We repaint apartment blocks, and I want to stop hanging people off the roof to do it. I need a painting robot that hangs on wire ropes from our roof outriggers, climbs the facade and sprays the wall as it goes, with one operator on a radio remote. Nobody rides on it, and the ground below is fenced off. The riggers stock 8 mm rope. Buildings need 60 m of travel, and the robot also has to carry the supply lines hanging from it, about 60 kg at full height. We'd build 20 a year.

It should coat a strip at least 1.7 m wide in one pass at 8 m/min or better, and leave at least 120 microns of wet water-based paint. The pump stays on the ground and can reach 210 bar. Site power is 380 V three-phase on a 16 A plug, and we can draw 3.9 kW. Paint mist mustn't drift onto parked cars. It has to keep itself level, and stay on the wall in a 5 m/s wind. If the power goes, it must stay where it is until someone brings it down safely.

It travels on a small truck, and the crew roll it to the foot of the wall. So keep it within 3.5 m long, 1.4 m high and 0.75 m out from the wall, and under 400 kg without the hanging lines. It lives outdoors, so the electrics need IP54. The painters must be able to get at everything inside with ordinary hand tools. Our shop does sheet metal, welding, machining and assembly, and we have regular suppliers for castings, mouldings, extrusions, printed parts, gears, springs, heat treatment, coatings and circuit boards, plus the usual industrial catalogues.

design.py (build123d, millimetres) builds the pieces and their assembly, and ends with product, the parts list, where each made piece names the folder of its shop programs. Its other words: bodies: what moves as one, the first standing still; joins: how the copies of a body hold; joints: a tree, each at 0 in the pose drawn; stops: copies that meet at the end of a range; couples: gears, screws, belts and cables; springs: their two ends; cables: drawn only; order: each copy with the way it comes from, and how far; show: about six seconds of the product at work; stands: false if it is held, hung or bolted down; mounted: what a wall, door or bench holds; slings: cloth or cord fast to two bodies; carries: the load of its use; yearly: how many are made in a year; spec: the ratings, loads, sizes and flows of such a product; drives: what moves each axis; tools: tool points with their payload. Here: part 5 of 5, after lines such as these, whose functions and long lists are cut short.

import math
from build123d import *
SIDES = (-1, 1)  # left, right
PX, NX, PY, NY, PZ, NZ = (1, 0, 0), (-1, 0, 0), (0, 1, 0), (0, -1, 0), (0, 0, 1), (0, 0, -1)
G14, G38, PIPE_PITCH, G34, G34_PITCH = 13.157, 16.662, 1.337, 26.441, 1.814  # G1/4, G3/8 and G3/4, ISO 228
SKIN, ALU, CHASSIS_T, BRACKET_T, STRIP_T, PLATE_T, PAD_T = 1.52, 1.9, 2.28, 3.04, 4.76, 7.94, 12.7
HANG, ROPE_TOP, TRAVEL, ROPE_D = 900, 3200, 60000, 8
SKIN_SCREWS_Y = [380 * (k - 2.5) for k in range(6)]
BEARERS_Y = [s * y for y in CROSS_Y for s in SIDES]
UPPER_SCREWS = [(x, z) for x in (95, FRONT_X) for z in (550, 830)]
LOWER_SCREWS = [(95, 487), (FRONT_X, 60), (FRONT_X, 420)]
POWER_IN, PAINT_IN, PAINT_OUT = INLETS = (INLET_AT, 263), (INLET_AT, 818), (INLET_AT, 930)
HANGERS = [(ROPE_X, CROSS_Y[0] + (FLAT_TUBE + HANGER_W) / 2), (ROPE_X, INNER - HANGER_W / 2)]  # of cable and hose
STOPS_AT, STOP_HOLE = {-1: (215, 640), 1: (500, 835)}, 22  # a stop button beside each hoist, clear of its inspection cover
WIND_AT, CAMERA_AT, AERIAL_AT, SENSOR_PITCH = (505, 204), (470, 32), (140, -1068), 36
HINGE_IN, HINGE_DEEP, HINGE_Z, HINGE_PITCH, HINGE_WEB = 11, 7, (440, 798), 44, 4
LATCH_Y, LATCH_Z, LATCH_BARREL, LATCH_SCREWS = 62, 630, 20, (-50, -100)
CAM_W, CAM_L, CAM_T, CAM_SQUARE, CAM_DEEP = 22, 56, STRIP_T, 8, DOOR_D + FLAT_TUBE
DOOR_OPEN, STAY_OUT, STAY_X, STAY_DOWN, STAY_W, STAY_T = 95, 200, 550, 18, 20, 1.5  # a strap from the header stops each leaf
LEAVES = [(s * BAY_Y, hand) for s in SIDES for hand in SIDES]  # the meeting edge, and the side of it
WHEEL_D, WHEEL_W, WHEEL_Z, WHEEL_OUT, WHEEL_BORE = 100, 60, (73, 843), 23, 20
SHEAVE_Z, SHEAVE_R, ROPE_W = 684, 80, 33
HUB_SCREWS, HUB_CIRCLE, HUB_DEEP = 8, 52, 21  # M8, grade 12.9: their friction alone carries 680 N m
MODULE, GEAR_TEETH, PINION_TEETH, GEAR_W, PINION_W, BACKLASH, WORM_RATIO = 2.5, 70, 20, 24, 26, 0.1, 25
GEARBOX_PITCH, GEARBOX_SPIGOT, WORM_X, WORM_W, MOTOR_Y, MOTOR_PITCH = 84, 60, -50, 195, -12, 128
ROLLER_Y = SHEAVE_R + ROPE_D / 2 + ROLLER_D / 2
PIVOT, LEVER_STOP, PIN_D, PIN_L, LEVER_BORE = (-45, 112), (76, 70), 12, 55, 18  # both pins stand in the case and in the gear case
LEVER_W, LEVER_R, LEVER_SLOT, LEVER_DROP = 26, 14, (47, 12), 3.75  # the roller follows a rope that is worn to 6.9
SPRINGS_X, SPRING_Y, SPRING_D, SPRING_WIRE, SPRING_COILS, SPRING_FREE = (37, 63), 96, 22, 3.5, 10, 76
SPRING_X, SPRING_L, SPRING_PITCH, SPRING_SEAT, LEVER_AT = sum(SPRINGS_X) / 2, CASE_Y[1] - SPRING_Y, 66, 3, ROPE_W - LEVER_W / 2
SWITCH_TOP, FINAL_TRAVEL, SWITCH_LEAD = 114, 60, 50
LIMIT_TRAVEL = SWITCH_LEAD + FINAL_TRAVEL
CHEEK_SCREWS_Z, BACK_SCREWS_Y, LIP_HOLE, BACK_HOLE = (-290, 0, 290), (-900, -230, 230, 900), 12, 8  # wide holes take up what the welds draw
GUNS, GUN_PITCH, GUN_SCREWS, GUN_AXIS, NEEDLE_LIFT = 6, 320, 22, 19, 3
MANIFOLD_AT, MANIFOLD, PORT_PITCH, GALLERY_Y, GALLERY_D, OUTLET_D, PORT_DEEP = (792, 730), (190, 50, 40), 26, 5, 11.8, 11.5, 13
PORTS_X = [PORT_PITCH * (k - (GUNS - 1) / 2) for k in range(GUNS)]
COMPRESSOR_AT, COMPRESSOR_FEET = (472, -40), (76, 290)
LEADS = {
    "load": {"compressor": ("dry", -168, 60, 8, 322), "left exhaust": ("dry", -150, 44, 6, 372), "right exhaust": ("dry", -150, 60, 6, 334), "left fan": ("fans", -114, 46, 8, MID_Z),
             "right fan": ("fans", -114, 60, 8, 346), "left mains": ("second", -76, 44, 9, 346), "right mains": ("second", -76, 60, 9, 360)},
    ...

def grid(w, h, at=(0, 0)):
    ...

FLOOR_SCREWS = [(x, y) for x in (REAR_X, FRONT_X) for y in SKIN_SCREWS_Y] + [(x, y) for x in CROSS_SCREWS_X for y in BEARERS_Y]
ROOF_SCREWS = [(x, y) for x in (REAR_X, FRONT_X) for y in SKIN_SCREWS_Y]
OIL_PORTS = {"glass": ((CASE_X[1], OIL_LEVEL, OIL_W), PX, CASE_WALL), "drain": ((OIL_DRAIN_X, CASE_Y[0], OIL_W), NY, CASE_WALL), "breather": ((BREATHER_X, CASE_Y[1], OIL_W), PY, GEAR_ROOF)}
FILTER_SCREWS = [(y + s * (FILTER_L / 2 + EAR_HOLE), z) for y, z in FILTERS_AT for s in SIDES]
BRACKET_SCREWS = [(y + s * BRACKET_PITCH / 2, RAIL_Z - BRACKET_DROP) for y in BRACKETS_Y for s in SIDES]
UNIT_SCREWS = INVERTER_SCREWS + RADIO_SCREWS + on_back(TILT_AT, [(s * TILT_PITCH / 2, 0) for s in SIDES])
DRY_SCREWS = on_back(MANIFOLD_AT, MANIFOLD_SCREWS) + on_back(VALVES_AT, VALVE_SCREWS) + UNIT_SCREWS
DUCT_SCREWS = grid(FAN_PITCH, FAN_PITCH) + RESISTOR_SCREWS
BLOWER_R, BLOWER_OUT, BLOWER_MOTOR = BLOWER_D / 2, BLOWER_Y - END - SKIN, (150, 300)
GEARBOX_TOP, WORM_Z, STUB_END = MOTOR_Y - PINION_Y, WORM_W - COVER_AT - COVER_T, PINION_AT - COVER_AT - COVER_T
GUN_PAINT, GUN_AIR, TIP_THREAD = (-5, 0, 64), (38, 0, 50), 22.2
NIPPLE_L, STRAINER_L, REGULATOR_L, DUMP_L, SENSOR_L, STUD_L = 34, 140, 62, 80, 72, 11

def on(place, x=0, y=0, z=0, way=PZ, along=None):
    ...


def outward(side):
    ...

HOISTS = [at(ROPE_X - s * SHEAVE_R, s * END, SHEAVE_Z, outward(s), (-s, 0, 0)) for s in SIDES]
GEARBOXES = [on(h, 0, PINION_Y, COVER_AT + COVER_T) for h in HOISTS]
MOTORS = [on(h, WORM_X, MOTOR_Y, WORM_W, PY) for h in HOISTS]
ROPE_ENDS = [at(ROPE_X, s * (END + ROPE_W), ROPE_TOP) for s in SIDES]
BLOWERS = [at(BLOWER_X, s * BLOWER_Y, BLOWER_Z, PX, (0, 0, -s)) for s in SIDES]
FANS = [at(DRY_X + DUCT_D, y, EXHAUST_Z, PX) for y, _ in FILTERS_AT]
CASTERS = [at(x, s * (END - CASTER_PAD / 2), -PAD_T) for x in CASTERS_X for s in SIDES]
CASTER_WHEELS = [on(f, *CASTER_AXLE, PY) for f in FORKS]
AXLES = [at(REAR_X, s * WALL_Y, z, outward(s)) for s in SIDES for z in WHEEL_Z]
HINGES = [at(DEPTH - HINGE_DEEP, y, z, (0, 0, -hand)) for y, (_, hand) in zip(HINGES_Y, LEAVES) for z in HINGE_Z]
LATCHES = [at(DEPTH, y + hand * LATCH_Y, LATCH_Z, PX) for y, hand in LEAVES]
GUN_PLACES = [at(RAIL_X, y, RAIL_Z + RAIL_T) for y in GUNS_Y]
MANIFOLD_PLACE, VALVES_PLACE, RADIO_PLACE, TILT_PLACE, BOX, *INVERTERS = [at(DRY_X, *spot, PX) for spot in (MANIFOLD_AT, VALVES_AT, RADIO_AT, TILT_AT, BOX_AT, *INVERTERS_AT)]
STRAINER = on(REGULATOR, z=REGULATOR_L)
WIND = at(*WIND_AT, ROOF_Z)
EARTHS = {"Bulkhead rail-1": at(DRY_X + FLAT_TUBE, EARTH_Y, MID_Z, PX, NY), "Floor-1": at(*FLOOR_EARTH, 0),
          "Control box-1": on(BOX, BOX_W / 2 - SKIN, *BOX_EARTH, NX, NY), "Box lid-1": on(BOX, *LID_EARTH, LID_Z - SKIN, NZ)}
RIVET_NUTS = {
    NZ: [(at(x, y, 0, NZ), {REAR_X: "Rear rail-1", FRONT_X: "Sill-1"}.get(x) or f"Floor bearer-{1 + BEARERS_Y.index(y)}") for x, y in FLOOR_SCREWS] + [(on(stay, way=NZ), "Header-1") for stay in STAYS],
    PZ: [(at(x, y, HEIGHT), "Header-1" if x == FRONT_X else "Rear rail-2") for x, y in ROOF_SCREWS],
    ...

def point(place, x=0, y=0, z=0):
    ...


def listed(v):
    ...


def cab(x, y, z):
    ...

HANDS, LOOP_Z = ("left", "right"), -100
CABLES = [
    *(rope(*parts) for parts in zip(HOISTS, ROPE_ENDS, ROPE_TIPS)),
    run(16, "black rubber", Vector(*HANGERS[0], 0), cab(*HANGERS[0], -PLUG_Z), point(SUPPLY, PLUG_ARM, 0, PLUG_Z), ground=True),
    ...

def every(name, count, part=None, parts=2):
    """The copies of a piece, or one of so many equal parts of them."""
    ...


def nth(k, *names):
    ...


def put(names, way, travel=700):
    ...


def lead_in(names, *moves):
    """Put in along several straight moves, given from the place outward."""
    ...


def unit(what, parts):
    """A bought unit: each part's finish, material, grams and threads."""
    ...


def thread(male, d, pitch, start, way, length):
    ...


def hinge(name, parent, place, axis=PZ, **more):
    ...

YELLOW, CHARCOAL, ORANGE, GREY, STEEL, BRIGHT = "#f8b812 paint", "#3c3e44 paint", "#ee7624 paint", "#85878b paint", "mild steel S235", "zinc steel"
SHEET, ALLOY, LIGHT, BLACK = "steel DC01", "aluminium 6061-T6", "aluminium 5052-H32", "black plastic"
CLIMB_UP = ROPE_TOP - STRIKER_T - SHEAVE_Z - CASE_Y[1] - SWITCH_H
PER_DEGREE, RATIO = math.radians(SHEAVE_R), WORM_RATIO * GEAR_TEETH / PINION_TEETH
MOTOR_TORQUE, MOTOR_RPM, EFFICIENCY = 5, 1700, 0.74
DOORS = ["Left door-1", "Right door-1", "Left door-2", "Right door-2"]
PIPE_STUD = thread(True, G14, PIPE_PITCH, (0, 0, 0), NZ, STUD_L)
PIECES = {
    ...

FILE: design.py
    **unit("swing handle latch 140 mm with quarter-turn detent", {"Latch body": ("#d9dadc paint", "zinc", 190, *(thread(False, 4, 0.7, (0, y, 0), PZ, 7.2) for y in LATCH_SCREWS)),
                                                                  "Latch handle": ("#d9dadc paint", "zinc", 130, thread(False, 5, 0.8, (0, 0, 0.3 - CAM_DEEP - CAM_T), PZ, 12))}),
    **unit("snap-in LED lamp 22 mm, 24 V 0.5 W, IP54", {"Pilot lamp": ("white plastic", "PC", 20)}),
    **unit("snap-in LED lamp 13 mm, 24 V 0.3 W, IP54", {"Signal lamp": ("light grey plastic", "PC", 6)}),
    **unit("cup anemometer, pulse output, 24 V, IP54", {"Wind sensor": (BLACK, "ASA", 110, *(thread(False, 5, 0.8, (0, s * SENSOR_PITCH / 2, 0), PZ, 10) for s in SIDES)), "Wind cups": (BLACK, "ASA", 28)}),
    **unit("wall camera with laser rangefinder, 24 V 4 W, IP66", {"Camera": ("#2b2b2e paint", ALLOY, 380, *(thread(False, 5, 0.8, (0, s * SENSOR_PITCH / 2, 0), PZ, 10) for s in SIDES))}),
    **unit("whip aerial with magnet base", {"Aerial": (BLACK, "ASA", 60)}),
    **unit("portable axial fan 300 mm, induction motor 230 V 500 W, 3400 rpm, IP54", {"Blower drum": (ORANGE, SHEET, 4800), "Blower motor": ("#26272a paint", "aluminium A380", 5200), "Blower impeller": ("dark grey plastic", "PP-GF30", 650),
                                                                      "Blower guard": ("#6a6a6c paint", STEEL, 260), "Blower handle": (BLACK, "PP", 180)}),
    **unit("axial fan 200 mm, EC motor 230 V 110 W, 3000 rpm, IP54", {"Exhaust fan": ("#26272a paint", "aluminium A380", 1400), "Exhaust impeller": ("dark grey plastic", "PA6-GF30", 450), "Exhaust guard": ("chrome", STEEL, 130)}),
    **unit(f"worm gearbox {WORM_RATIO}:1, centres 50, input 19 mm on a square flange, 110 N m, oil filled with lip seals", {
        "Gearbox": (GREY, "aluminium A380", 4200, *(thread(False, 8, 1.25, (*p, 0), PZ, 16) for p in grid(GEARBOX_PITCH, GEARBOX_PITCH)), *(thread(False, 10, 1.5, (x, GEARBOX_TOP, z), NY, 16) for x, z in grid(MOTOR_PITCH, MOTOR_PITCH, (WORM_X, WORM_Z)))),
        "Worm wheel": ("bronze", "phosphor bronze", 1650, thread(False, 6, 1, (0, 0, STUB_END + 0.5), PZ, 17)), "Worm": ("steel", "case-hardening steel 16MnCr5", 750)}),
    **unit("three-phase brake motor 380 V 900 W, 1700 rpm, with encoder, brake 10 N m with rectifier and hand release, and centrifugal descent brake, IP55", {
        "Hoist motor": ("#c9cbce paint", "aluminium A380", 7600), "Hoist rotor": ("steel", "steel C45", 3900), "Hoist brake": ("blackened steel", STEEL, 2800), "Hoist encoder": (BLACK, ALLOY, 220), "Motor cowl": ("#1d1f24 paint", SHEET, 800),
        "Cowl cap": (BLACK, "LDPE", 4)}),
    **unit("overspeed rope lock EN 1808 for 8 mm rope, 600 kg, shuts at 20 m/min, with reset solenoid, switches for trip and slack rope, and a three-roller load switch set to 2.7 kN, 24 V, IP65", {"Rope lock": ("#85878b paint", "steel C45", 2400)}),
    **unit(f"rod plunger limit switch 24 V, {LIMIT_TRAVEL} mm travel, IP66", {"Limit switch": ("#c9cbce paint", "zinc", 290)}),
    **unit(f"rod plunger safety switch 24 V, two positive-break contacts, {FINAL_TRAVEL} mm travel, IP66", {"Final switch": ("#c9cbce paint", "zinc", 270)}),
    **unit("automatic airless spray gun 25 MPa, air cylinder 28 mm at 6 bar", {
        "Spray gun": ("stainless steel", "stainless steel 316", 520, *(thread(False, 5, 0.8, (0, s * GUN_SCREWS / 2, 0), PZ, 12) for s in SIDES), thread(True, TIP_THREAD, 25.4 / 14, (-20, 0, GUN_AXIS), NX, 14)),
        "Gun needle": ("stainless steel", "stainless steel 316", 42)}),
    **unit("tip guard 7/8-14 with reversible carbide low-pressure tip 0.38 mm, 70 degree fan, 25 MPa", {"Tip guard": ("orange plastic", "PA6-GF30", 45, thread(False, TIP_THREAD, 25.4 / 14, (-22, 0, GUN_AXIS), NX, 12))}),
    **unit("three-stage paint mist filter 500 x 250 x 48", {"Filter": ("white plastic", "PP", 1100)}),
    **unit("hose end G1/4 with face seal, 25 MPa", {"Hose nipple": ("stainless steel", "stainless steel 316", 48, PIPE_STUD)}),
    **unit("in-line paint strainer G3/8, 60 mesh, 25 MPa", {"Strainer": ("stainless steel", "stainless steel 316", 560, thread(True, G38, PIPE_PITCH, (0, 0, 0), NZ, STUD_L))}),
    **unit("paint pressure regulator G3/8, 25 MPa, set to 7 MPa", {"Paint regulator": ("stainless steel", "stainless steel 316", 850, thread(True, G38, PIPE_PITCH, (0, 0, 0), NZ, STUD_L),
                                                                                       thread(False, G38, PIPE_PITCH, (0, 0, REGULATOR_L), NZ, PORT_DEEP))}),
    **unit("ball valve G1/4, 35 MPa", {"Dump valve": ("stainless steel", "stainless steel 316", 300, PIPE_STUD)}),
    **unit("pressure transmitter G1/4, 25 MPa, 4 to 20 mA, IP65", {"Pressure sensor": ("stainless steel", "stainless steel 316", 110, PIPE_STUD)}),
    **unit("block of six 3/2 solenoid valves, 24 V 2 W each, IP65", {"Pilot valves": ("aluminium", ALLOY, 860)}),
    **unit("oil-free air compressor 230 V 180 W with 1 L receiver, regulator and pressure switch, on rubber feet, IP54", {"Compressor": ("#2b2b2e paint", "aluminium A380", 5600, *(thread(False, 5, 0.8, (*p, 0), PZ, 11) for p in grid(*COMPRESSOR_FEET)))}),
    **unit("vector inverter 380 V 1.1 kW, IP66, with low-leakage filter, encoder input, braking chopper, brake relay, and safe torque off, direction and speed", {"Inverter": ("dark grey paint", "aluminium A380", 2600)}),
    **unit("braking resistor 200 W 750 ohm in an aluminium case, with thermal switch, IP65", {"Braking resistor": ("aluminium", "aluminium 6063-T6", 480)}),
    **unit("DIN rail 35 x 7.5", {"Upper DIN rail": (BRIGHT, SHEET, 85)}),
    **unit("DIN rail 35 x 7.5, long", {"Lower DIN rail": (BRIGHT, SHEET, 130)}),
    **{name: piece for frame, leads in LEADS.items()
       for name, piece in unit(f"split cable entry frame, size 24, with {len(leads)} strain-relief grommets and gasket, IP65", {f"{frame.title()} entry": (BLACK, "PA6-GF30 V0", 130)}).items()},
    **unit("power supply 230 V to 24 V 100 W", {"Power supply": ("light grey plastic", "PC-ABS V0", 380)}),
    **unit("PLC 24 V with RS-485", {"PLC": ("dark grey plastic", "PC-ABS V0", 380)}),
    **unit("programmable two-channel safety relay 24 V with contactor monitoring, 20 inputs and 12 outputs", {"Safety relay": ("yellow plastic", "PC-ABS V0", 280)}),
    **unit("radio receiver 24 V with video link, and two-channel safety outputs for stop and for keyed hold-to-run recovery, IP66", {"Radio receiver": (BLACK, "PC-ABS V0", 420)}),
    **unit("two-channel safety tilt switch 24 V, opens at 3 and at 6 degrees, IP67", {"Tilt switch": ("yellow plastic", "PBT-GF30 V0", 180)}),
    **unit("two-axis inclinometer 24 V", {"Inclinometer": ("blue plastic", "PC-ABS V0", 130)}),
    **unit("contactor 12 A with mirror contact, coil 24 V with suppressor", {"Contactor": ("light grey plastic", "PC-ABS V0", 320)}),
    **unit("leakage breaker type B, four poles, 16 A 30 mA, with self-testing recloser", {"Leakage breaker": ("white plastic", "PC-ABS V0", 620)}),
    **unit("circuit breaker, three poles, C 6 A", {"Branch breaker": ("white plastic", "PC-ABS V0", 340)}),
    **unit("terminal block, five poles, with a 2 A fuse for the power supply", {"Terminal block": ("green plastic", "PA6 V0", 140)}),
    **unit("emergency stop button 22 mm, two contacts, 24 V, IP66", {"Stop button": ("red plastic", "PC-ABS V0", 60, thread(True, STOP_HOLE, 1.5, (0, 0, 0), NZ, SKIN + 8))}),
    **unit("panel nut M22", {"Button nut": (BLACK, "PA6", 2, thread(False, STOP_HOLE, 1.5, (0, 0, 0), PZ, 5))}),
}
PIECES["Manifold"]["threads"] = [thread(False, G14, PIPE_PITCH, (x, GALLERY_Y, 0), PZ, PORT_DEEP) for x in PORTS_X]
PIECES["Gear case"]["threads"] = [thread(False, G14, PIPE_PITCH, mouth, -Vector(way), wall) for mouth, way, wall in OIL_PORTS.values()]

BODIES, JOINS, JOINTS, COUPLES, DRIVES, STOPS, SPRINGS, SLINGS = {}, [], [], [], [], [], [], []
JOINTS.append({"name": "climb", "type": "cord", "on": "rigging", "moves": "cabinet", "at": listed(point(ROPE_ENDS[0])), "axis": NZ, "range": [-CLIMB_UP, TRAVEL - CLIMB_UP]})
STOPS.append({"joint": "climb", "at": -CLIMB_UP, "between": ["Limit switch-1", "Striker-1"]})
COUPLES.append({"follows": "climb", "drive": "left hoist", "ratio": -PER_DEGREE, "drum": "Sheave-1"})

for k, (hand, hoist) in enumerate(zip(HANDS, HOISTS)):
    sheave, pinion, rotor, lever, roller, blower, exhaust = [f"{hand} {name}" for name in ("hoist", "pinion", "hoist rotor", "pressure lever", "pressure roller", "end fan", "exhaust fan")]
    inner, outer = every("Sheave bearing inner", 4, k), every("Sheave bearing outer", 4, k)
    BODIES |= {sheave: nth(k, "Sheave", "Sheave shaft", "Gear wheel", "Shaft spacer") + inner + every("Hub screw", 2 * HUB_SCREWS, k), pinion: nth(k, "Pinion", "Worm wheel", "Pinion washer", "Pinion screw"), rotor: nth(k, "Hoist rotor", "Worm"),
               lever: nth(k, "Pressure lever", "Lever bush", "Roller stud", "Roller spacer", "Roller bearing inner"), roller: nth(k, "Pressure roller", "Roller bearing outer"),
               blower: nth(k, "Blower impeller"), exhaust: nth(k, "Exhaust impeller")}
    JOINTS += [hinge(sheave, "cabinet", on(hoist, z=ROPE_W)), hinge(pinion, "cabinet", GEARBOXES[k]), hinge(rotor, "cabinet", MOTORS[k]),
               hinge(lever, "cabinet", on(hoist, *PIVOT, ROPE_W), range=[-LEVER_DROP, 1], holds_by="load"), hinge(roller, lever, on(hoist, 0, ROLLER_Y, ROPE_W)),
               hinge(blower, "cabinet", on(BLOWERS[k], z=BLOWER_MOTOR[0])), hinge(exhaust, "cabinet", on(FANS[k], z=40))]
    COUPLES += [{"follows": pinion, "drive": sheave, "ratio": -GEAR_TEETH / PINION_TEETH, "between": nth(k, "Pinion", "Gear wheel")},
                {"follows": rotor, "drive": pinion, "ratio": WORM_RATIO, "between": nth(k, "Worm", "Worm wheel"), "unit": True}]
    # 5 N m at 1,700 rpm through 87.5 to 1, at 74% for worm and spur stage: 9.8 m/min on the rope, and 324 N m against the 173 that the right rope asks
    DRIVES += [{"joint": sheave, "by": nth(k, "Hoist motor", "Hoist rotor"), "rated": round(MOTOR_TORQUE * RATIO * EFFICIENCY), "peak": round(1.5 * MOTOR_TORQUE * RATIO * EFFICIENCY), "speed": round(MOTOR_RPM * 6 / RATIO), "brake": True},
               {"joint": blower, "by": nth(k, "Blower motor", "Blower impeller"), "rated": 1.1, "peak": 2.2, "speed": 3400 * 6},
               {"joint": exhaust, "by": nth(k, "Exhaust fan", "Exhaust impeller"), "rated": 0.25, "peak": 0.5, "speed": 3000 * 6}]
    STOPS.append({"joint": lever, "at": -LEVER_DROP, "between": [*nth(k, "Pressure lever"), every("Lever pin", 4, k)[1]]})
    SPRINGS += [{"copy": name, "from": [lever, listed(point(hoist, x, SPRING_Y, ROPE_W))], "to": ["cabinet", listed(point(hoist, x, SPRING_Y + SPRING_L, ROPE_W))]} for name, x in zip(every("Pressure spring", 4, k), SPRINGS_X)]
    JOINS += [[name, *nth(k, "Sheave shaft"), "press"] for name in inner + nth(k, "Sheave")]
    JOINS += [[name, *nth(k, "Hoist case"), "press"] for name in nth(k, "Rope bush", "Tail bush") + every("Lever pin", 4, k) + every("Seat dowel", 4, k)]
    JOINS += [[name, *nth(k, "Gear case"), "press"] for name in nth(k, "Lip seal") + every("Cover dowel", 4, k)]
    JOINS += [[name, *nth(k, "Pressure lever"), "press"] for name in nth(k, "Lever bush", "Roller stud", "Roller spacer")]
    JOINS += [[*nth(k, *pair), "press"] for pair in (("Roller stud", "Roller bearing inner"), ("Pressure roller", "Roller bearing outer"))]

for k, (y, hand) in enumerate(LEAVES):
    leaf, latch, turn = f"door {k + 1}", f"latch {k + 1}", 90 * hand
    BODIES |= {leaf: [DOORS[k], *nth(k, "Latch body"), *every("Hinge leaf", 8, k, 4), *every("Latch screw", 8, k, 4), *nth(k, "Stay stud", "Stud washer", "Stay nut")], latch: nth(k, "Latch handle", "Latch cam", "Cam washer", "Cam screw")}
    JOINTS += [hinge(leaf, "cabinet", HINGES[2 * k], NZ, range=[0, DOOR_OPEN], after={latch: turn}), hinge(latch, leaf, LATCHES[k], range=sorted([0, turn]), holds_by=nth(k, "Latch body", "Latch handle"))]
    STOPS.append({"joint": leaf, "at": 0, "between": [DOORS[k], f"Latch post-{k // 2 + 1}"]})
    SLINGS.append([f"Door stay-{k + 1}", "cabinet", leaf])
    JOINS += [[name, DOORS[k], "weld"] for name in every("Hinge leaf", 8, k, 4) + nth(k, "Stay stud")]

for k in range(4):
    swivel, wheel, roller = f"caster swivel {k + 1}", f"caster wheel {k + 1}", f"wall wheel {k + 1}"
    BODIES |= {swivel: nth(k, "Caster fork"), wheel: nth(k, "Caster wheel", "Caster tread"), roller: nth(k, "Wall wheel")}
    JOINTS += [hinge(swivel, "cabinet", on(CASTERS[k], z=-16)), hinge(wheel, swivel, CASTER_WHEELS[k]), hinge(roller, "cabinet", on(AXLES[k], z=WHEEL_OUT + WHEEL_W / 2), PZ if k < 2 else NZ)]

NEEDLES = [f"gun {k + 1}" for k in range(GUNS)]
for k, needle in enumerate(NEEDLES):
    BODIES[needle] = nth(k, "Gun needle")
    JOINTS.append({"name": needle, "type": "slide", "on": "cabinet", "moves": needle, "at": listed(point(GUN_PLACES[k], z=GUN_AXIS)), "axis": PX, "range": [0, NEEDLE_LIFT]})
    DRIVES.append({"joint": needle, "by": nth(k, "Spray gun", "Gun needle"), "rated": 350, "peak": 360, "speed": 100})

BODIES["wind cups"] = ["Wind cups-1"]
JOINTS.append(hinge("wind cups", "cabinet", on(WIND, z=90)))

LARGE_INSERTS, RIVETED = every("Large insert", 8), [(way, host) for way, nuts in RIVET_NUTS.items() for _, host in nuts]
NUTS_FROM = {side: [f"Rivet nut-{k + 1}" for k, (way, host) in enumerate(RIVETED) if way == side] for side in RIVET_NUTS}
JOINS += [[f"Rivet nut-{k + 1}", host, "crimp"] for k, (way, host) in enumerate(RIVETED)] + [[f"Earth stud-{k + 1}", host, "weld"] for k, host in enumerate(EARTHS)]
JOINS += [["Shroud earth stud-1", "Shroud back-1", "weld"]] + [[name, rail, "weld"] for name in every("Floor bearer", len(BEARERS_Y)) for rail in ("Sill-1", "Rear rail-1")]

# MIG fillets in the frame, TIG seams on shroud, box and collars
for k, plate in enumerate(("Left hoist plate-1", "Right hoist plate-1")):
    fore, aft = nth(k, "Front post", "Rear post")
    JOINS += [[name, fore, "weld"] for name in ("Sill-1", "Header-1", plate, *nth(k, "Lifting rail", "Door rail"), *every("End rail", 4, k), f"Caster pad-{k + 3}", f"Panel strip-{3 * k + 1}")]
    JOINS += [[name, aft, "weld"] for name in (*every("Rear rail", 2), plate, *nth(k, "Lifting rail"), *every("End rail", 4, k))]
    JOINS += [[*pair, "weld"] for pair in ((plate, f"Lifting rail-{k + 1}"), ("Bulkhead rail-1", f"End rail-{2 * k + 2}"),
                                           (f"Door rail-{k + 1}", "Mullion-1"), (f"Panel strip-{k + 2}", "Mullion-1"), nth(k, "Latch post", "Door rail"), (f"Latch post-{k + 1}", "Header-1"),
                                           (f"Caster pad-{k + 1}", "Rear rail-1"), (f"Caster pad-{k + 1}", f"End rail-{2 * k + 1}"), (f"Caster pad-{k + 3}", "Sill-1"), nth(k, "Collar", "Louvre panel"))]
    JOINS += [[name, "Shroud back-1", "weld"] for name in (("Sump plate-1", "Shroud plate-1")[k], *nth(k, "Shroud cheek", "Duct"))]
    JOINS += [[f"Shroud cheek-{k + 1}", name, "weld"] for name in ("Shroud plate-1", "Sump plate-1", "Sump dam-1")]
    JOINS += [[*nth(k, f"{size} skirt", f"{size} skirt holder"), "glue"] for size in ("Long", "Short")]
    JOINS += [[f"Filter gasket-{k + 1}", "Shroud back-1", "glue"]] + [[name, f"End rail-{2 * k + 1 + n % 2}", "weld"] for n, name in enumerate(every("Small insert", 8, k))]
    JOINS += [[LARGE_INSERTS[n], f"Lifting rail-{k + 1}", "weld"] for n in (k, k + 2)] + [[LARGE_INSERTS[4 + 2 * k + n], aft, "weld"] for n in (0, 1)]
    JOINS += [[name, plate, "weld"] for name in every("Hoist nut", 12, k)] + [[f"Hanger plate-{k + 1}", ("Floor bearer-2", "End rail-3")[k], "weld"]]
    JOINS += [[name, f"Duct-{k + 1}", "press"] for name in every("Duct nut", 2 * len(DUCT_SCREWS), k)]
WET_NUTS, DRY_NUTS = every("Wet side nut", len(FILTER_SCREWS + BRACKET_SCREWS)), every("Dry side nut", len(DRY_SCREWS))
ON_RAILS = {"Upper DIN rail-1": ["Power supply-1", "Contactor-3", "Safety relay-1", "PLC-1", "Inclinometer-1"],
            "Lower DIN rail-1": ["Contactor-1", "Contactor-2", "Contactor-4", "Contactor-5", "Leakage breaker-1", "Branch breaker-1", "Terminal block-1"]}
JOINS += [["Mullion-1", name, "weld"] for name in ("Sill-1", "Header-1")] + [[name, "Sill-1", "weld"] for name in every("Anchor plate", len(INLETS))]
JOINS += [[name, "Control box-1", "weld"] for name in every("Lid tab", 4)] + [["Sump dam-1", "Sump plate-1", "weld"]]
JOINS += [[name, "Shroud back-1", "press"] for name in WET_NUTS + DRY_NUTS + every("Box stud", 4)] + [[name, "Chassis-1", "press"] for name in every("Board standoff", 4) + every("Chassis nut", 4)]
JOINS += [[name, "Control box-1", "press"] for name in every("Chassis standoff", 4) + every("Entry nut", 16)]
JOINS += [[name, rail, "snap"] for rail, names in ON_RAILS.items() for name in names] + [[name, "Header-1", "snap"] for name in ("Pilot lamp-1", "Signal lamp-1")]
JOINS += [[name, "Control box-1", "glue"] for name in every("Corner seal", 4)] + [["Lid gasket-1", "Box lid-1", "glue"], ["Aerial-1", "Roof-1", "magnet"]]


def group(name, first, *steps):
    return {"group": name, "steps": [{"put": first if isinstance(first, list) else [first]}, *steps]}


def hoist_steps(k):
    side, hand, out, back, aside = SIDES[k], HANDS[k], outward(SIDES[k]), outward(-SIDES[k]), (SIDES[k], 0, 0)
    part = lambda name, count=4: every(name, count, k)
    bearings = list(zip(part("Sheave bearing inner"), part("Sheave bearing outer")))
    return [
        group(f"{hand} roller", nth(k, "Pressure roller"), put(nth(k, "Roller bearing inner", "Roller bearing outer"), out, 30)),
        group(f"{hand} lever", nth(k, "Pressure lever"), put(nth(k, "Lever bush"), back, 50), put(f"@{hand} roller", PZ, 60), put(nth(k, "Roller spacer"), out, 30), put(nth(k, "Roller stud"), back, 40)),
        group(f"{hand} shaft", nth(k, "Sheave shaft"), put(nth(k, "Sheave"), out, 100), put(list(bearings[0]), back, 30)),
        group(f"{hand} cover", nth(k, "Hoist cover"), put(nth(k, "Gearbox O-ring"), out, 30), put(nth(k, "Gearbox", "Worm wheel", "Worm"), out, 100), put(part("Gearbox screw seal", 8), back, 80),
              put(part("Gearbox screw", 8), back, 80), put(nth(k, "Pinion"), back, 50), put(nth(k, "Pinion washer"), back, 30), put(nth(k, "Pinion screw"), back, 40)),
        group(f"{hand} gear unit", nth(k, "Gear case"), put(nth(k, "Lip seal") + part("Cover dowel"), out, 60), put(nth(k, "Oil plug"), NZ, 30), put(nth(k, "Sight glass"), (-side, 0, 0), 30),
              put(f"@{hand} shaft", back, 120), put(nth(k, "Gear wheel"), out, 80), put(part("Hub screw", 2 * HUB_SCREWS), out, 80), put(nth(k, "Shaft spacer"), out, 60), put(list(bearings[1]), out, 60),
              put(f"@{hand} cover", out, 100), put(part("Cover screw", 8), out, 300), put(nth(k, "Breather"), PZ, 30), put(nth(k, "Limit switch", "Final switch"), PZ, 60), put(part("Switch screw", 8), PZ, 250),
              put(nth(k, "Hoist motor", "Hoist rotor", "Hoist brake", "Hoist encoder", "Motor cowl", "Cowl cap"), PZ, 400), put(part("Motor screw", 8), PZ, 400)),
        group(f"{hand} guide", nth(k, "Rope guide"), put(nth(k, "Inspection cover"), aside, 30), put(part("Guide screw"), aside, 40)),
        group(f"{hand} hoist unit", nth(k, "Hoist case"), put(part("Lever pin"), out, 70), put(part("Seat dowel"), back, 30), put(nth(k, "Tail bush"), NZ, 40), put(nth(k, "Rope bush"), PZ, 80),
              put(f"@{hand} lever", out, 120), put(part("Keeper spacer", 6), out, 100), put(nth(k, "Rope keeper"), out, 100), put(part("Keeper screw", 6), out, 100),
              put(f"@{hand} gear unit", out, 100), put(part("Case screw", 8), out, 300), put(part("Pressure spring"), PZ, 100), put(nth(k, "Spring plate"), PZ, 40), put(part("Spring screw"), PZ, 60)),
        put(nth(k, "Rope lock"), out, 100), put(part("Lock bolt"), out, 120), put(f"@{hand} hoist unit", out, 200), put(part("Hoist washer", 8), out, 300), put(part("Hoist bolt", 8), out, 300),
        put(f"@{hand} guide", aside, 170), put(part("Inspection screw"), aside, 40),
    ]


def end_steps(k):
    out, hand = outward(SIDES[k]), HANDS[k]
    part = lambda name, count=4: every(name, count, k)
    return [
        group(f"{hand} wall", f"Upper {hand} wall-1", put(nth(k, "Stop button"), out, 60), put(nth(k, "Button nut"), outward(-SIDES[k]), 60)),
        put(f"@{hand} wall", out, 60), put(f"Lower {hand} wall-1", out, 50), put(part("Wall screw", 2 * len(UPPER_SCREWS + LOWER_SCREWS)), out, 50), put(nth(k, "Wall grommet") + ["Lead bush-1"] * (k == 0), out, 60),
        *(put(part(name), out, 200) for name in ("Wheel sleeve", "Wall wheel", "Wheel washer", "Wheel bolt")),
        put(nth(k, "Blower drum", "Blower motor", "Blower impeller", "Blower handle") + part("Blower guard"), out, 200), put(part("Blower bolt", 8), out, 22),
    ]


def door_steps(k):
    part, free = lambda name, count=8: every(name, count, k, 4), -LEAVES[k][1]
    screws = [part("Hinge screw", 16)[n:n + 2] for n in (0, 2)]
    return [
        group(f"leaf {k + 1}", DOORS[k], put(nth(k, "Stay stud"), NX, 60), *(put(list(pair), NX, 50) for pair in zip(part("Hinge foot"), part("Hinge leaf"))), put(nth(k, "Latch body", "Latch handle"), PX, 80), put(part("Latch screw"), NX, 60),
              *(put(nth(k, name), NX, 60) for name in ("Door stay", "Stud washer", "Stay nut"))),
        put(f"@leaf {k + 1}", PX, 100), *(lead_in(pair, (0, 14 * free, 0), (-40, 0, 0), (0, 0, 270 - z), (0, 60 * free, 0), (200, 0, 0)) for pair, z in zip(screws, HINGE_Z)),
        *(lead_in(nth(k, name), (-14, 0, 0), (0, 0, 315 - LATCH_Z), (200, 0, 0)) for name in ("Latch cam", "Cam washer", "Cam screw")),
        *(lead_in(nth(k, name), (0, 0, -60), (0, 40 * free, 0), (0, 0, -418), (-25, 0, 0), (0, 0, -110), (200, 0, 0)) for name in ("Stay washer", "Stay screw")),
    ]


def earth_steps(k, *moves):
    return [lead_in(f"Earth {name}-{k + 1}", *moves) for name in ("lug", "lock washer", "nut")]


PAST_MULLION = (30, 0, 0), (0, 80, 100), (200, 0, 0)
ORDER = [
    {"put": every("Rope socket", 2)}, put(every("Striker", 2), NZ, 50), put(every("Striker screw", 2), PX, 60),
    put(["Sill-1", "Rear rail-1"], PX), put(every("Floor bearer", len(BEARERS_Y)), PZ, 100),
    *(put(names, outward(s), 100) for k, s in enumerate(SIDES) for names in (nth(k, "Front post", "Rear post"), every("End rail", 4, k))),
    put("Bulkhead rail-1", PZ), put("Mullion-1", PX, 100), put(every("Door rail", 2), PX, 100), put(every("Latch post", 2), PX, 100), put(["Header-1", "Rear rail-2"], PZ, 100),
    *(step for k, (hand, s) in enumerate(zip(HANDS, SIDES))
      for step in (group(f"{hand} plate", f"{hand.title()} hoist plate-1", put(every("Hoist nut", 12, k), outward(-s), 30)), put(f"@{hand} plate", outward(s), 100))), put(every("Lifting rail", 2), PZ, 100),
    put(every("Anchor plate", len(INLETS)) + every("Hanger plate", 2), NZ, 50), put(every("Caster pad", 4), NZ, 50), put(every("Panel strip", 4), PX, 50),
    put(LARGE_INSERTS[:4], PZ, 50), *(put(LARGE_INSERTS[4 + 2 * k:6 + 2 * k] + every("Small insert", 8, k), outward(s), 50) for k, s in enumerate(SIDES)), lead_in("Earth stud-1", *PAST_MULLION),
    *(put(names, way, 450 if way == NX else 30) for way, names in NUTS_FROM.items() if way != PX), *(lead_in(NUTS_FROM[PX][4 * k:4 * k + 4], (0, -50 * hand, 0), (200, 0, 0)) for k, (y, hand) in enumerate(LEAVES)),
    *earth_steps(0, *PAST_MULLION), put(every("Header grommet", 2), NX),
    group("floor", "Floor-1", put("Earth stud-2", PZ, 30), *earth_steps(1, (0, 0, 30))), put("@floor", NZ, 50), put(every("Floor screw", len(FLOOR_SCREWS)), NZ, 50),
    put(["Supply inlet-1", "Supply plug-1"], NZ, 80), put(every("Paint union", 2) + every("Mesh grip", 2), NZ, 100), put(["Inlet nut-1", *every("Union nut", 2)], PZ, 60),
    *(put(nth(k, "Caster plate", "Caster fork", "Caster wheel", "Caster tread"), NZ, 200) for k in range(4)),
    *(lead_in(every("Caster bolt", 16)[k::4], (0, 0, -17), (x, y, 0), (0, 0, -200)) for k, (x, y) in enumerate(grid(160, 160))),
    put(["Pilot lamp-1", "Signal lamp-1"], PX, 60),
    group("roof", "Roof-1", put(["Wind sensor-1", "Wind cups-1"], PZ, 50), put(["Camera-1", "Aerial-1", *every("Roof grommet", 2)], PZ, 150), put(every("Sensor screw", 4), NZ, 30)),
    put("@roof", PZ, 100), put(every("Roof screw", len(ROOF_SCREWS)) + every("Eye bolt", 4), PZ, 200),
    *(step for k in range(2) for step in end_steps(k) + hoist_steps(k)),
    lead_in("Compressor-1", (0, 0, 50), (-700, 0, 0)), put(every("Compressor screw", 4), NZ, 200),
    *(group(f"{hand} duct", nth(k, "Duct"), put(every("Duct nut", 2 * len(DUCT_SCREWS), k), NX, 120)) for k, hand in enumerate(HANDS)),
    group("gun row", "Gun rail-1", *(put(nth(k, "Spray gun", "Gun needle"), PZ, 100) for k in range(GUNS)), put(every("Tip guard", GUNS), NX, 50), put(every("Gun screw", 2 * GUNS), NZ, 70),
          put(every("Rail bracket", 3), NZ, 70), put(every("Rail screw", 3), PZ, 130), put(every("Rail nut", 3), NZ, 80)),
    group("shroud", "Shroud back-1", put(WET_NUTS, PX, 30), put(DRY_NUTS + every("Box stud", 4), NX, 30), put(["Shroud plate-1", "Sump plate-1"], NX, 450), put(every("Shroud cheek", 2), NX, 450), put("Sump dam-1", NX, 50),
          put("@left duct", PX, 120), put("@right duct", PX, 120), put("Shroud earth stud-1", PX, 30), *earth_steps(4, (30, 0, 0)), put("@gun row", NX, 450), put(every("Bracket screw", 6), NX, 450)),
    put("@shroud", NX), put(every("Back washer", 4), NX, 450), put(every("Back screw", 4), NX, 450), lead_in("Sump outlet-1", (0, 0, 100), (-450, 0, 0)), put("Outlet nut-1", NZ, 80), put("Outlet cap-1", NZ, 80),
    put(every("Filter gasket", 2), NX, 450), put(every("Filter", 2), NX, 450), put(every("Filter frame", 2), NX, 450), put(every("Filter screw", 4), NX, 450),
    *(step for size in ("Long", "Short") for k in range(2) for step in (group(f"{size} skirt {k + 1}", nth(k, f"{size} skirt holder"), put(nth(k, f"{size} skirt"), NX, 40)), put(f"@{size} skirt {k + 1}", NX, 80))),
    put(every("Shroud screw", 2 * len(SKIN_SCREWS_Y + list(CHEEK_SCREWS_Z))), NX, 60),
    *(put(nth(k, "Exhaust fan", "Exhaust impeller", "Exhaust guard"), PX, 200) for k in range(2)), put(every("Fan screw", 8), PX, 200),
    group("paint block", "Manifold-1", put(every("Hose nipple", GUNS), NX, 50), put("Paint regulator-1", NZ, 50), put("Strainer-1", NZ, 50), put("Dump valve-1", PY, 50), put("Pressure sensor-1", NY, 50)),
    put("@paint block", PX, 250), put("Pilot valves-1", PX, 250), put(every("Block screw", 4), PX, 250), put(every("Braking resistor", 2), PX, 250), put(every("Resistor screw", 4), PX, 250),
    put([*every("Inverter", 2), "Radio receiver-1", "Tilt switch-1"], PX, 250), put(every("Unit screw", len(UNIT_SCREWS)), PX, 250),
    group("chassis", "Chassis-1", put(every("Board standoff", 4) + every("Chassis nut", 4), NX, 30), put(list(ON_RAILS), PX, 150), put(every("DIN rail screw", 4), PX, 150), put(sum(ON_RAILS.values(), []), PX, 150),
          put("Gun board-1", PX, 150), put(every("Board screw", 4), PX, 150)),
    group("box", "Control box-1", put(every("Chassis standoff", 4), NX, 30), *(lead_in(every("Entry nut", 16, k), (0, 0, -40 * s), (120, 0, 0)) for k, s in enumerate(SIDES)),
          put(every("Lid tab", 4), PX, 30), lead_in("Earth stud-3", (0, -30, 0), (120, 0, 0)), {"put": every("Corner seal", 4), "in_place": "poured"}, *earth_steps(2, (0, -30, 0), (120, 0, 0)),
          put("@chassis", PX, 150), put(every("Chassis screw", 4), PX, 150), put(["Load entry-1", "Supply entry-1"], NZ, 40), put(["Control entry-1", "Signal entry-1"], PZ, 40),
          *(put(every("Entry screw", 16, k), (0, 0, s), 60) for k, s in enumerate(SIDES))),
    group("lid", "Box lid-1", put("Earth stud-4", NX, 30), *earth_steps(3, (-30, 0, 0)), put("Lid gasket-1", NX, 30), put(every("Lid spacer", 4), NX, 30)),
    put("@box", PX, 250), put(every("Box seal", 4), PX, 250), put(every("Box nut", 4), PX, 250), put("@lid", PX, 150), put(every("Lid screw", 4), PX, 100),
    *(step for k in range(4) for step in door_steps(k)),

    *(step for k in range(2) for step in (group(f"panel {k + 1}", nth(k, "Louvre panel"), put(nth(k, "Collar"), PX, 50)), put(f"@panel {k + 1}", PX, 100))), put(every("Panel screw", 8), PX, 60),
    put(every("Rope tip", 2), PX),
]


def working(height, seconds, fans, paint):
    turn = round(height / PER_DEGREE)
    move = {f"{hand} {name}": value for hand in HANDS for name, value in (("hoist", turn), ("end fan", 1000 * fans), ("exhaust fan", 800 * fans))}
    move |= {f"wall wheel {k + 1}": round(-math.degrees(2 * height / WHEEL_D)) for k in range(4)} | {needle: NEEDLE_LIFT * paint for needle in NEEDLES} | {"wind cups": 300 * fans}
    return {"move": move, "seconds": seconds, "steady": True}


RIGGING = [name for piece in ("Rope socket", "Striker", "Striker screw", "Rope tip") for name in every(piece, 2)]
HANGING = list(zip(every("Mesh grip", 2), HANGERS, (35, 25)))
MOVING = {name for names in BODIES.values() for name in names}


def placed(steps):
    return [name for step in steps for name in (placed(step["steps"]) if "group" in step else step["put"]) if name[0] != "@"]


product = {
    "name": "Rope-suspended facade painting robot",
    "yearly": 20,
    "pieces": PIECES,
    "bodies": {"rigging": RIGGING, "cabinet": [name for name in placed(ORDER) if name not in MOVING and name not in RIGGING], **BODIES},
    "joins": JOINS,
    "joints": JOINTS,
    "stops": STOPS,
    "couples": COUPLES,
    "springs": SPRINGS,
    "slings": SLINGS,
    "drives": DRIVES,
    # The payload is what hangs under the floor: 35 kg of cable and 25 kg of full hose
    "tools": [{"on": name, "at": listed(cab(*spot, 0)), "payload_kg": kg} for name, spot, kg in HANGING],
    "carries": [{"on": [name], "newtons": 10 * kg} for name, spot, kg in HANGING],
    # 380 V three-phase, 16 A, from the ground: supply inlet, terminals, leakage breaker, two main contactors in series, and from those
    #   two inverters > a lead with power and encoder cores to each hoist motor (2.5 A each), and one to its braking resistor,
    #   which gives 150 W to the exhaust air on the way down;
    #   the branch breaker > a contactor for both end fans (230 V, 2.6 A each), one for exhaust fans (0.8 A each) and compressor (1.2 A),
    #   and one for the brakes (0.2 A each) > a lead to each inverter's brake relay > a lead to the rectifier on that hoist's brake.
    #   So a brake lifts only once its own inverter gives torque, and sets as soon as that trips or the contactor drops.
    # 24 V, 4 A, from the power supply, which is fused at the terminals, ahead of the leakage breaker: after a trip radio and PLC stay
    #   alive, and the recloser tests the circuit and switches on again. It feeds PLC, safety relay, radio receiver with camera,
    #   inclinometer, tilt switch, the locks' solenoids and contactor coils. The gun board is fed through the safety relay. It drives six pilot
    #   valves (85 mA each) and two lamps, reads wind sensor and paint pressure, and talks RS-485 to the PLC, as do the inverters.
    # The safety relay, when it opens, drops both main contactors and the brake contactor, opens both inverters' safe torque off,
    #   and shuts the guns; so the brakes set whatever PLC and inverters do, even with a link charged by the descent. It is opened
    #   for good by either stop button, by the radio's stop channel or loss of signal (on the receiver's own lead), and by 6 degrees of tilt;
    #   until reset by either inverter's fault contact (in its safety lead), so that neither hoist runs on alone;
    #   until recovered by either final switch, either lock's load switch (2.7 kN) or trip switch, and 3 degrees of tilt.
    # Recovery: while the remote's keyed recovery button is held, on the receiver's second safety output, the relay closes again with
    #   the guns shut, and holds both inverters to 2 m/min and to one safe direction: down off a striker or out of a snag; up to unload
    #   a lock, which its solenoid then resets; after a tilt, the high end down.
    # Limit and slack-rope switches pass the relay to the PLC, which stops the climb or the descent; it levels the hoists by the inclinometer.
    # The box loses 35 W, and runs 12 K over the bay; the inverters and resistors are outside it.
    # Frame, floor, shroud, box and lid each have an earth stud, with a green lead to the earth terminal; the chassis is earthed by
    #   the rail's terminal, the walls by their screws, whose seats are left bare, and each motor and inverter by a core of its lead.
    # Neutral and earth cores, and the ties that hold the leads to the frame, are not drawn singly
    "cables": CABLES,
    "order": ORDER,
    "show": [working(480, 3, 3, 0), working(480, 0.2, 3.2, 1), working(0, 3, 6.2, 1), working(0, 0.2, 6.4, 0)],
    "stands": False,
    "mounted": every("Rope socket", 2),  # the roof's outriggers hold them, a little nearer the wall than the hoists, so that the wheels bear on it
    # IP54 holds for the control box and the bought electrics; the cabinet itself is vented
    "spec": {"grams": 340000, "volts": 380, "watts": 3900, "ip": 54, "use": "outdoor",
             # The pump on the ground gives up to 210 bar, which all paint parts bear, and the regulator makes 70 of it; the hoses, ordered for 25 MPa, lead on from each nipple to its gun
             "flows": [{"of": "water-based paint", "bar": 210, "bore": 5, "in": listed(point(STRAINER, z=STRAINER_L - 3)), "out": listed(point(MANIFOLD_PLACE, x, GALLERY_Y, 3 - NIPPLE_L))}
                       for x in (PORTS_X[0], PORTS_X[-1])]},
}
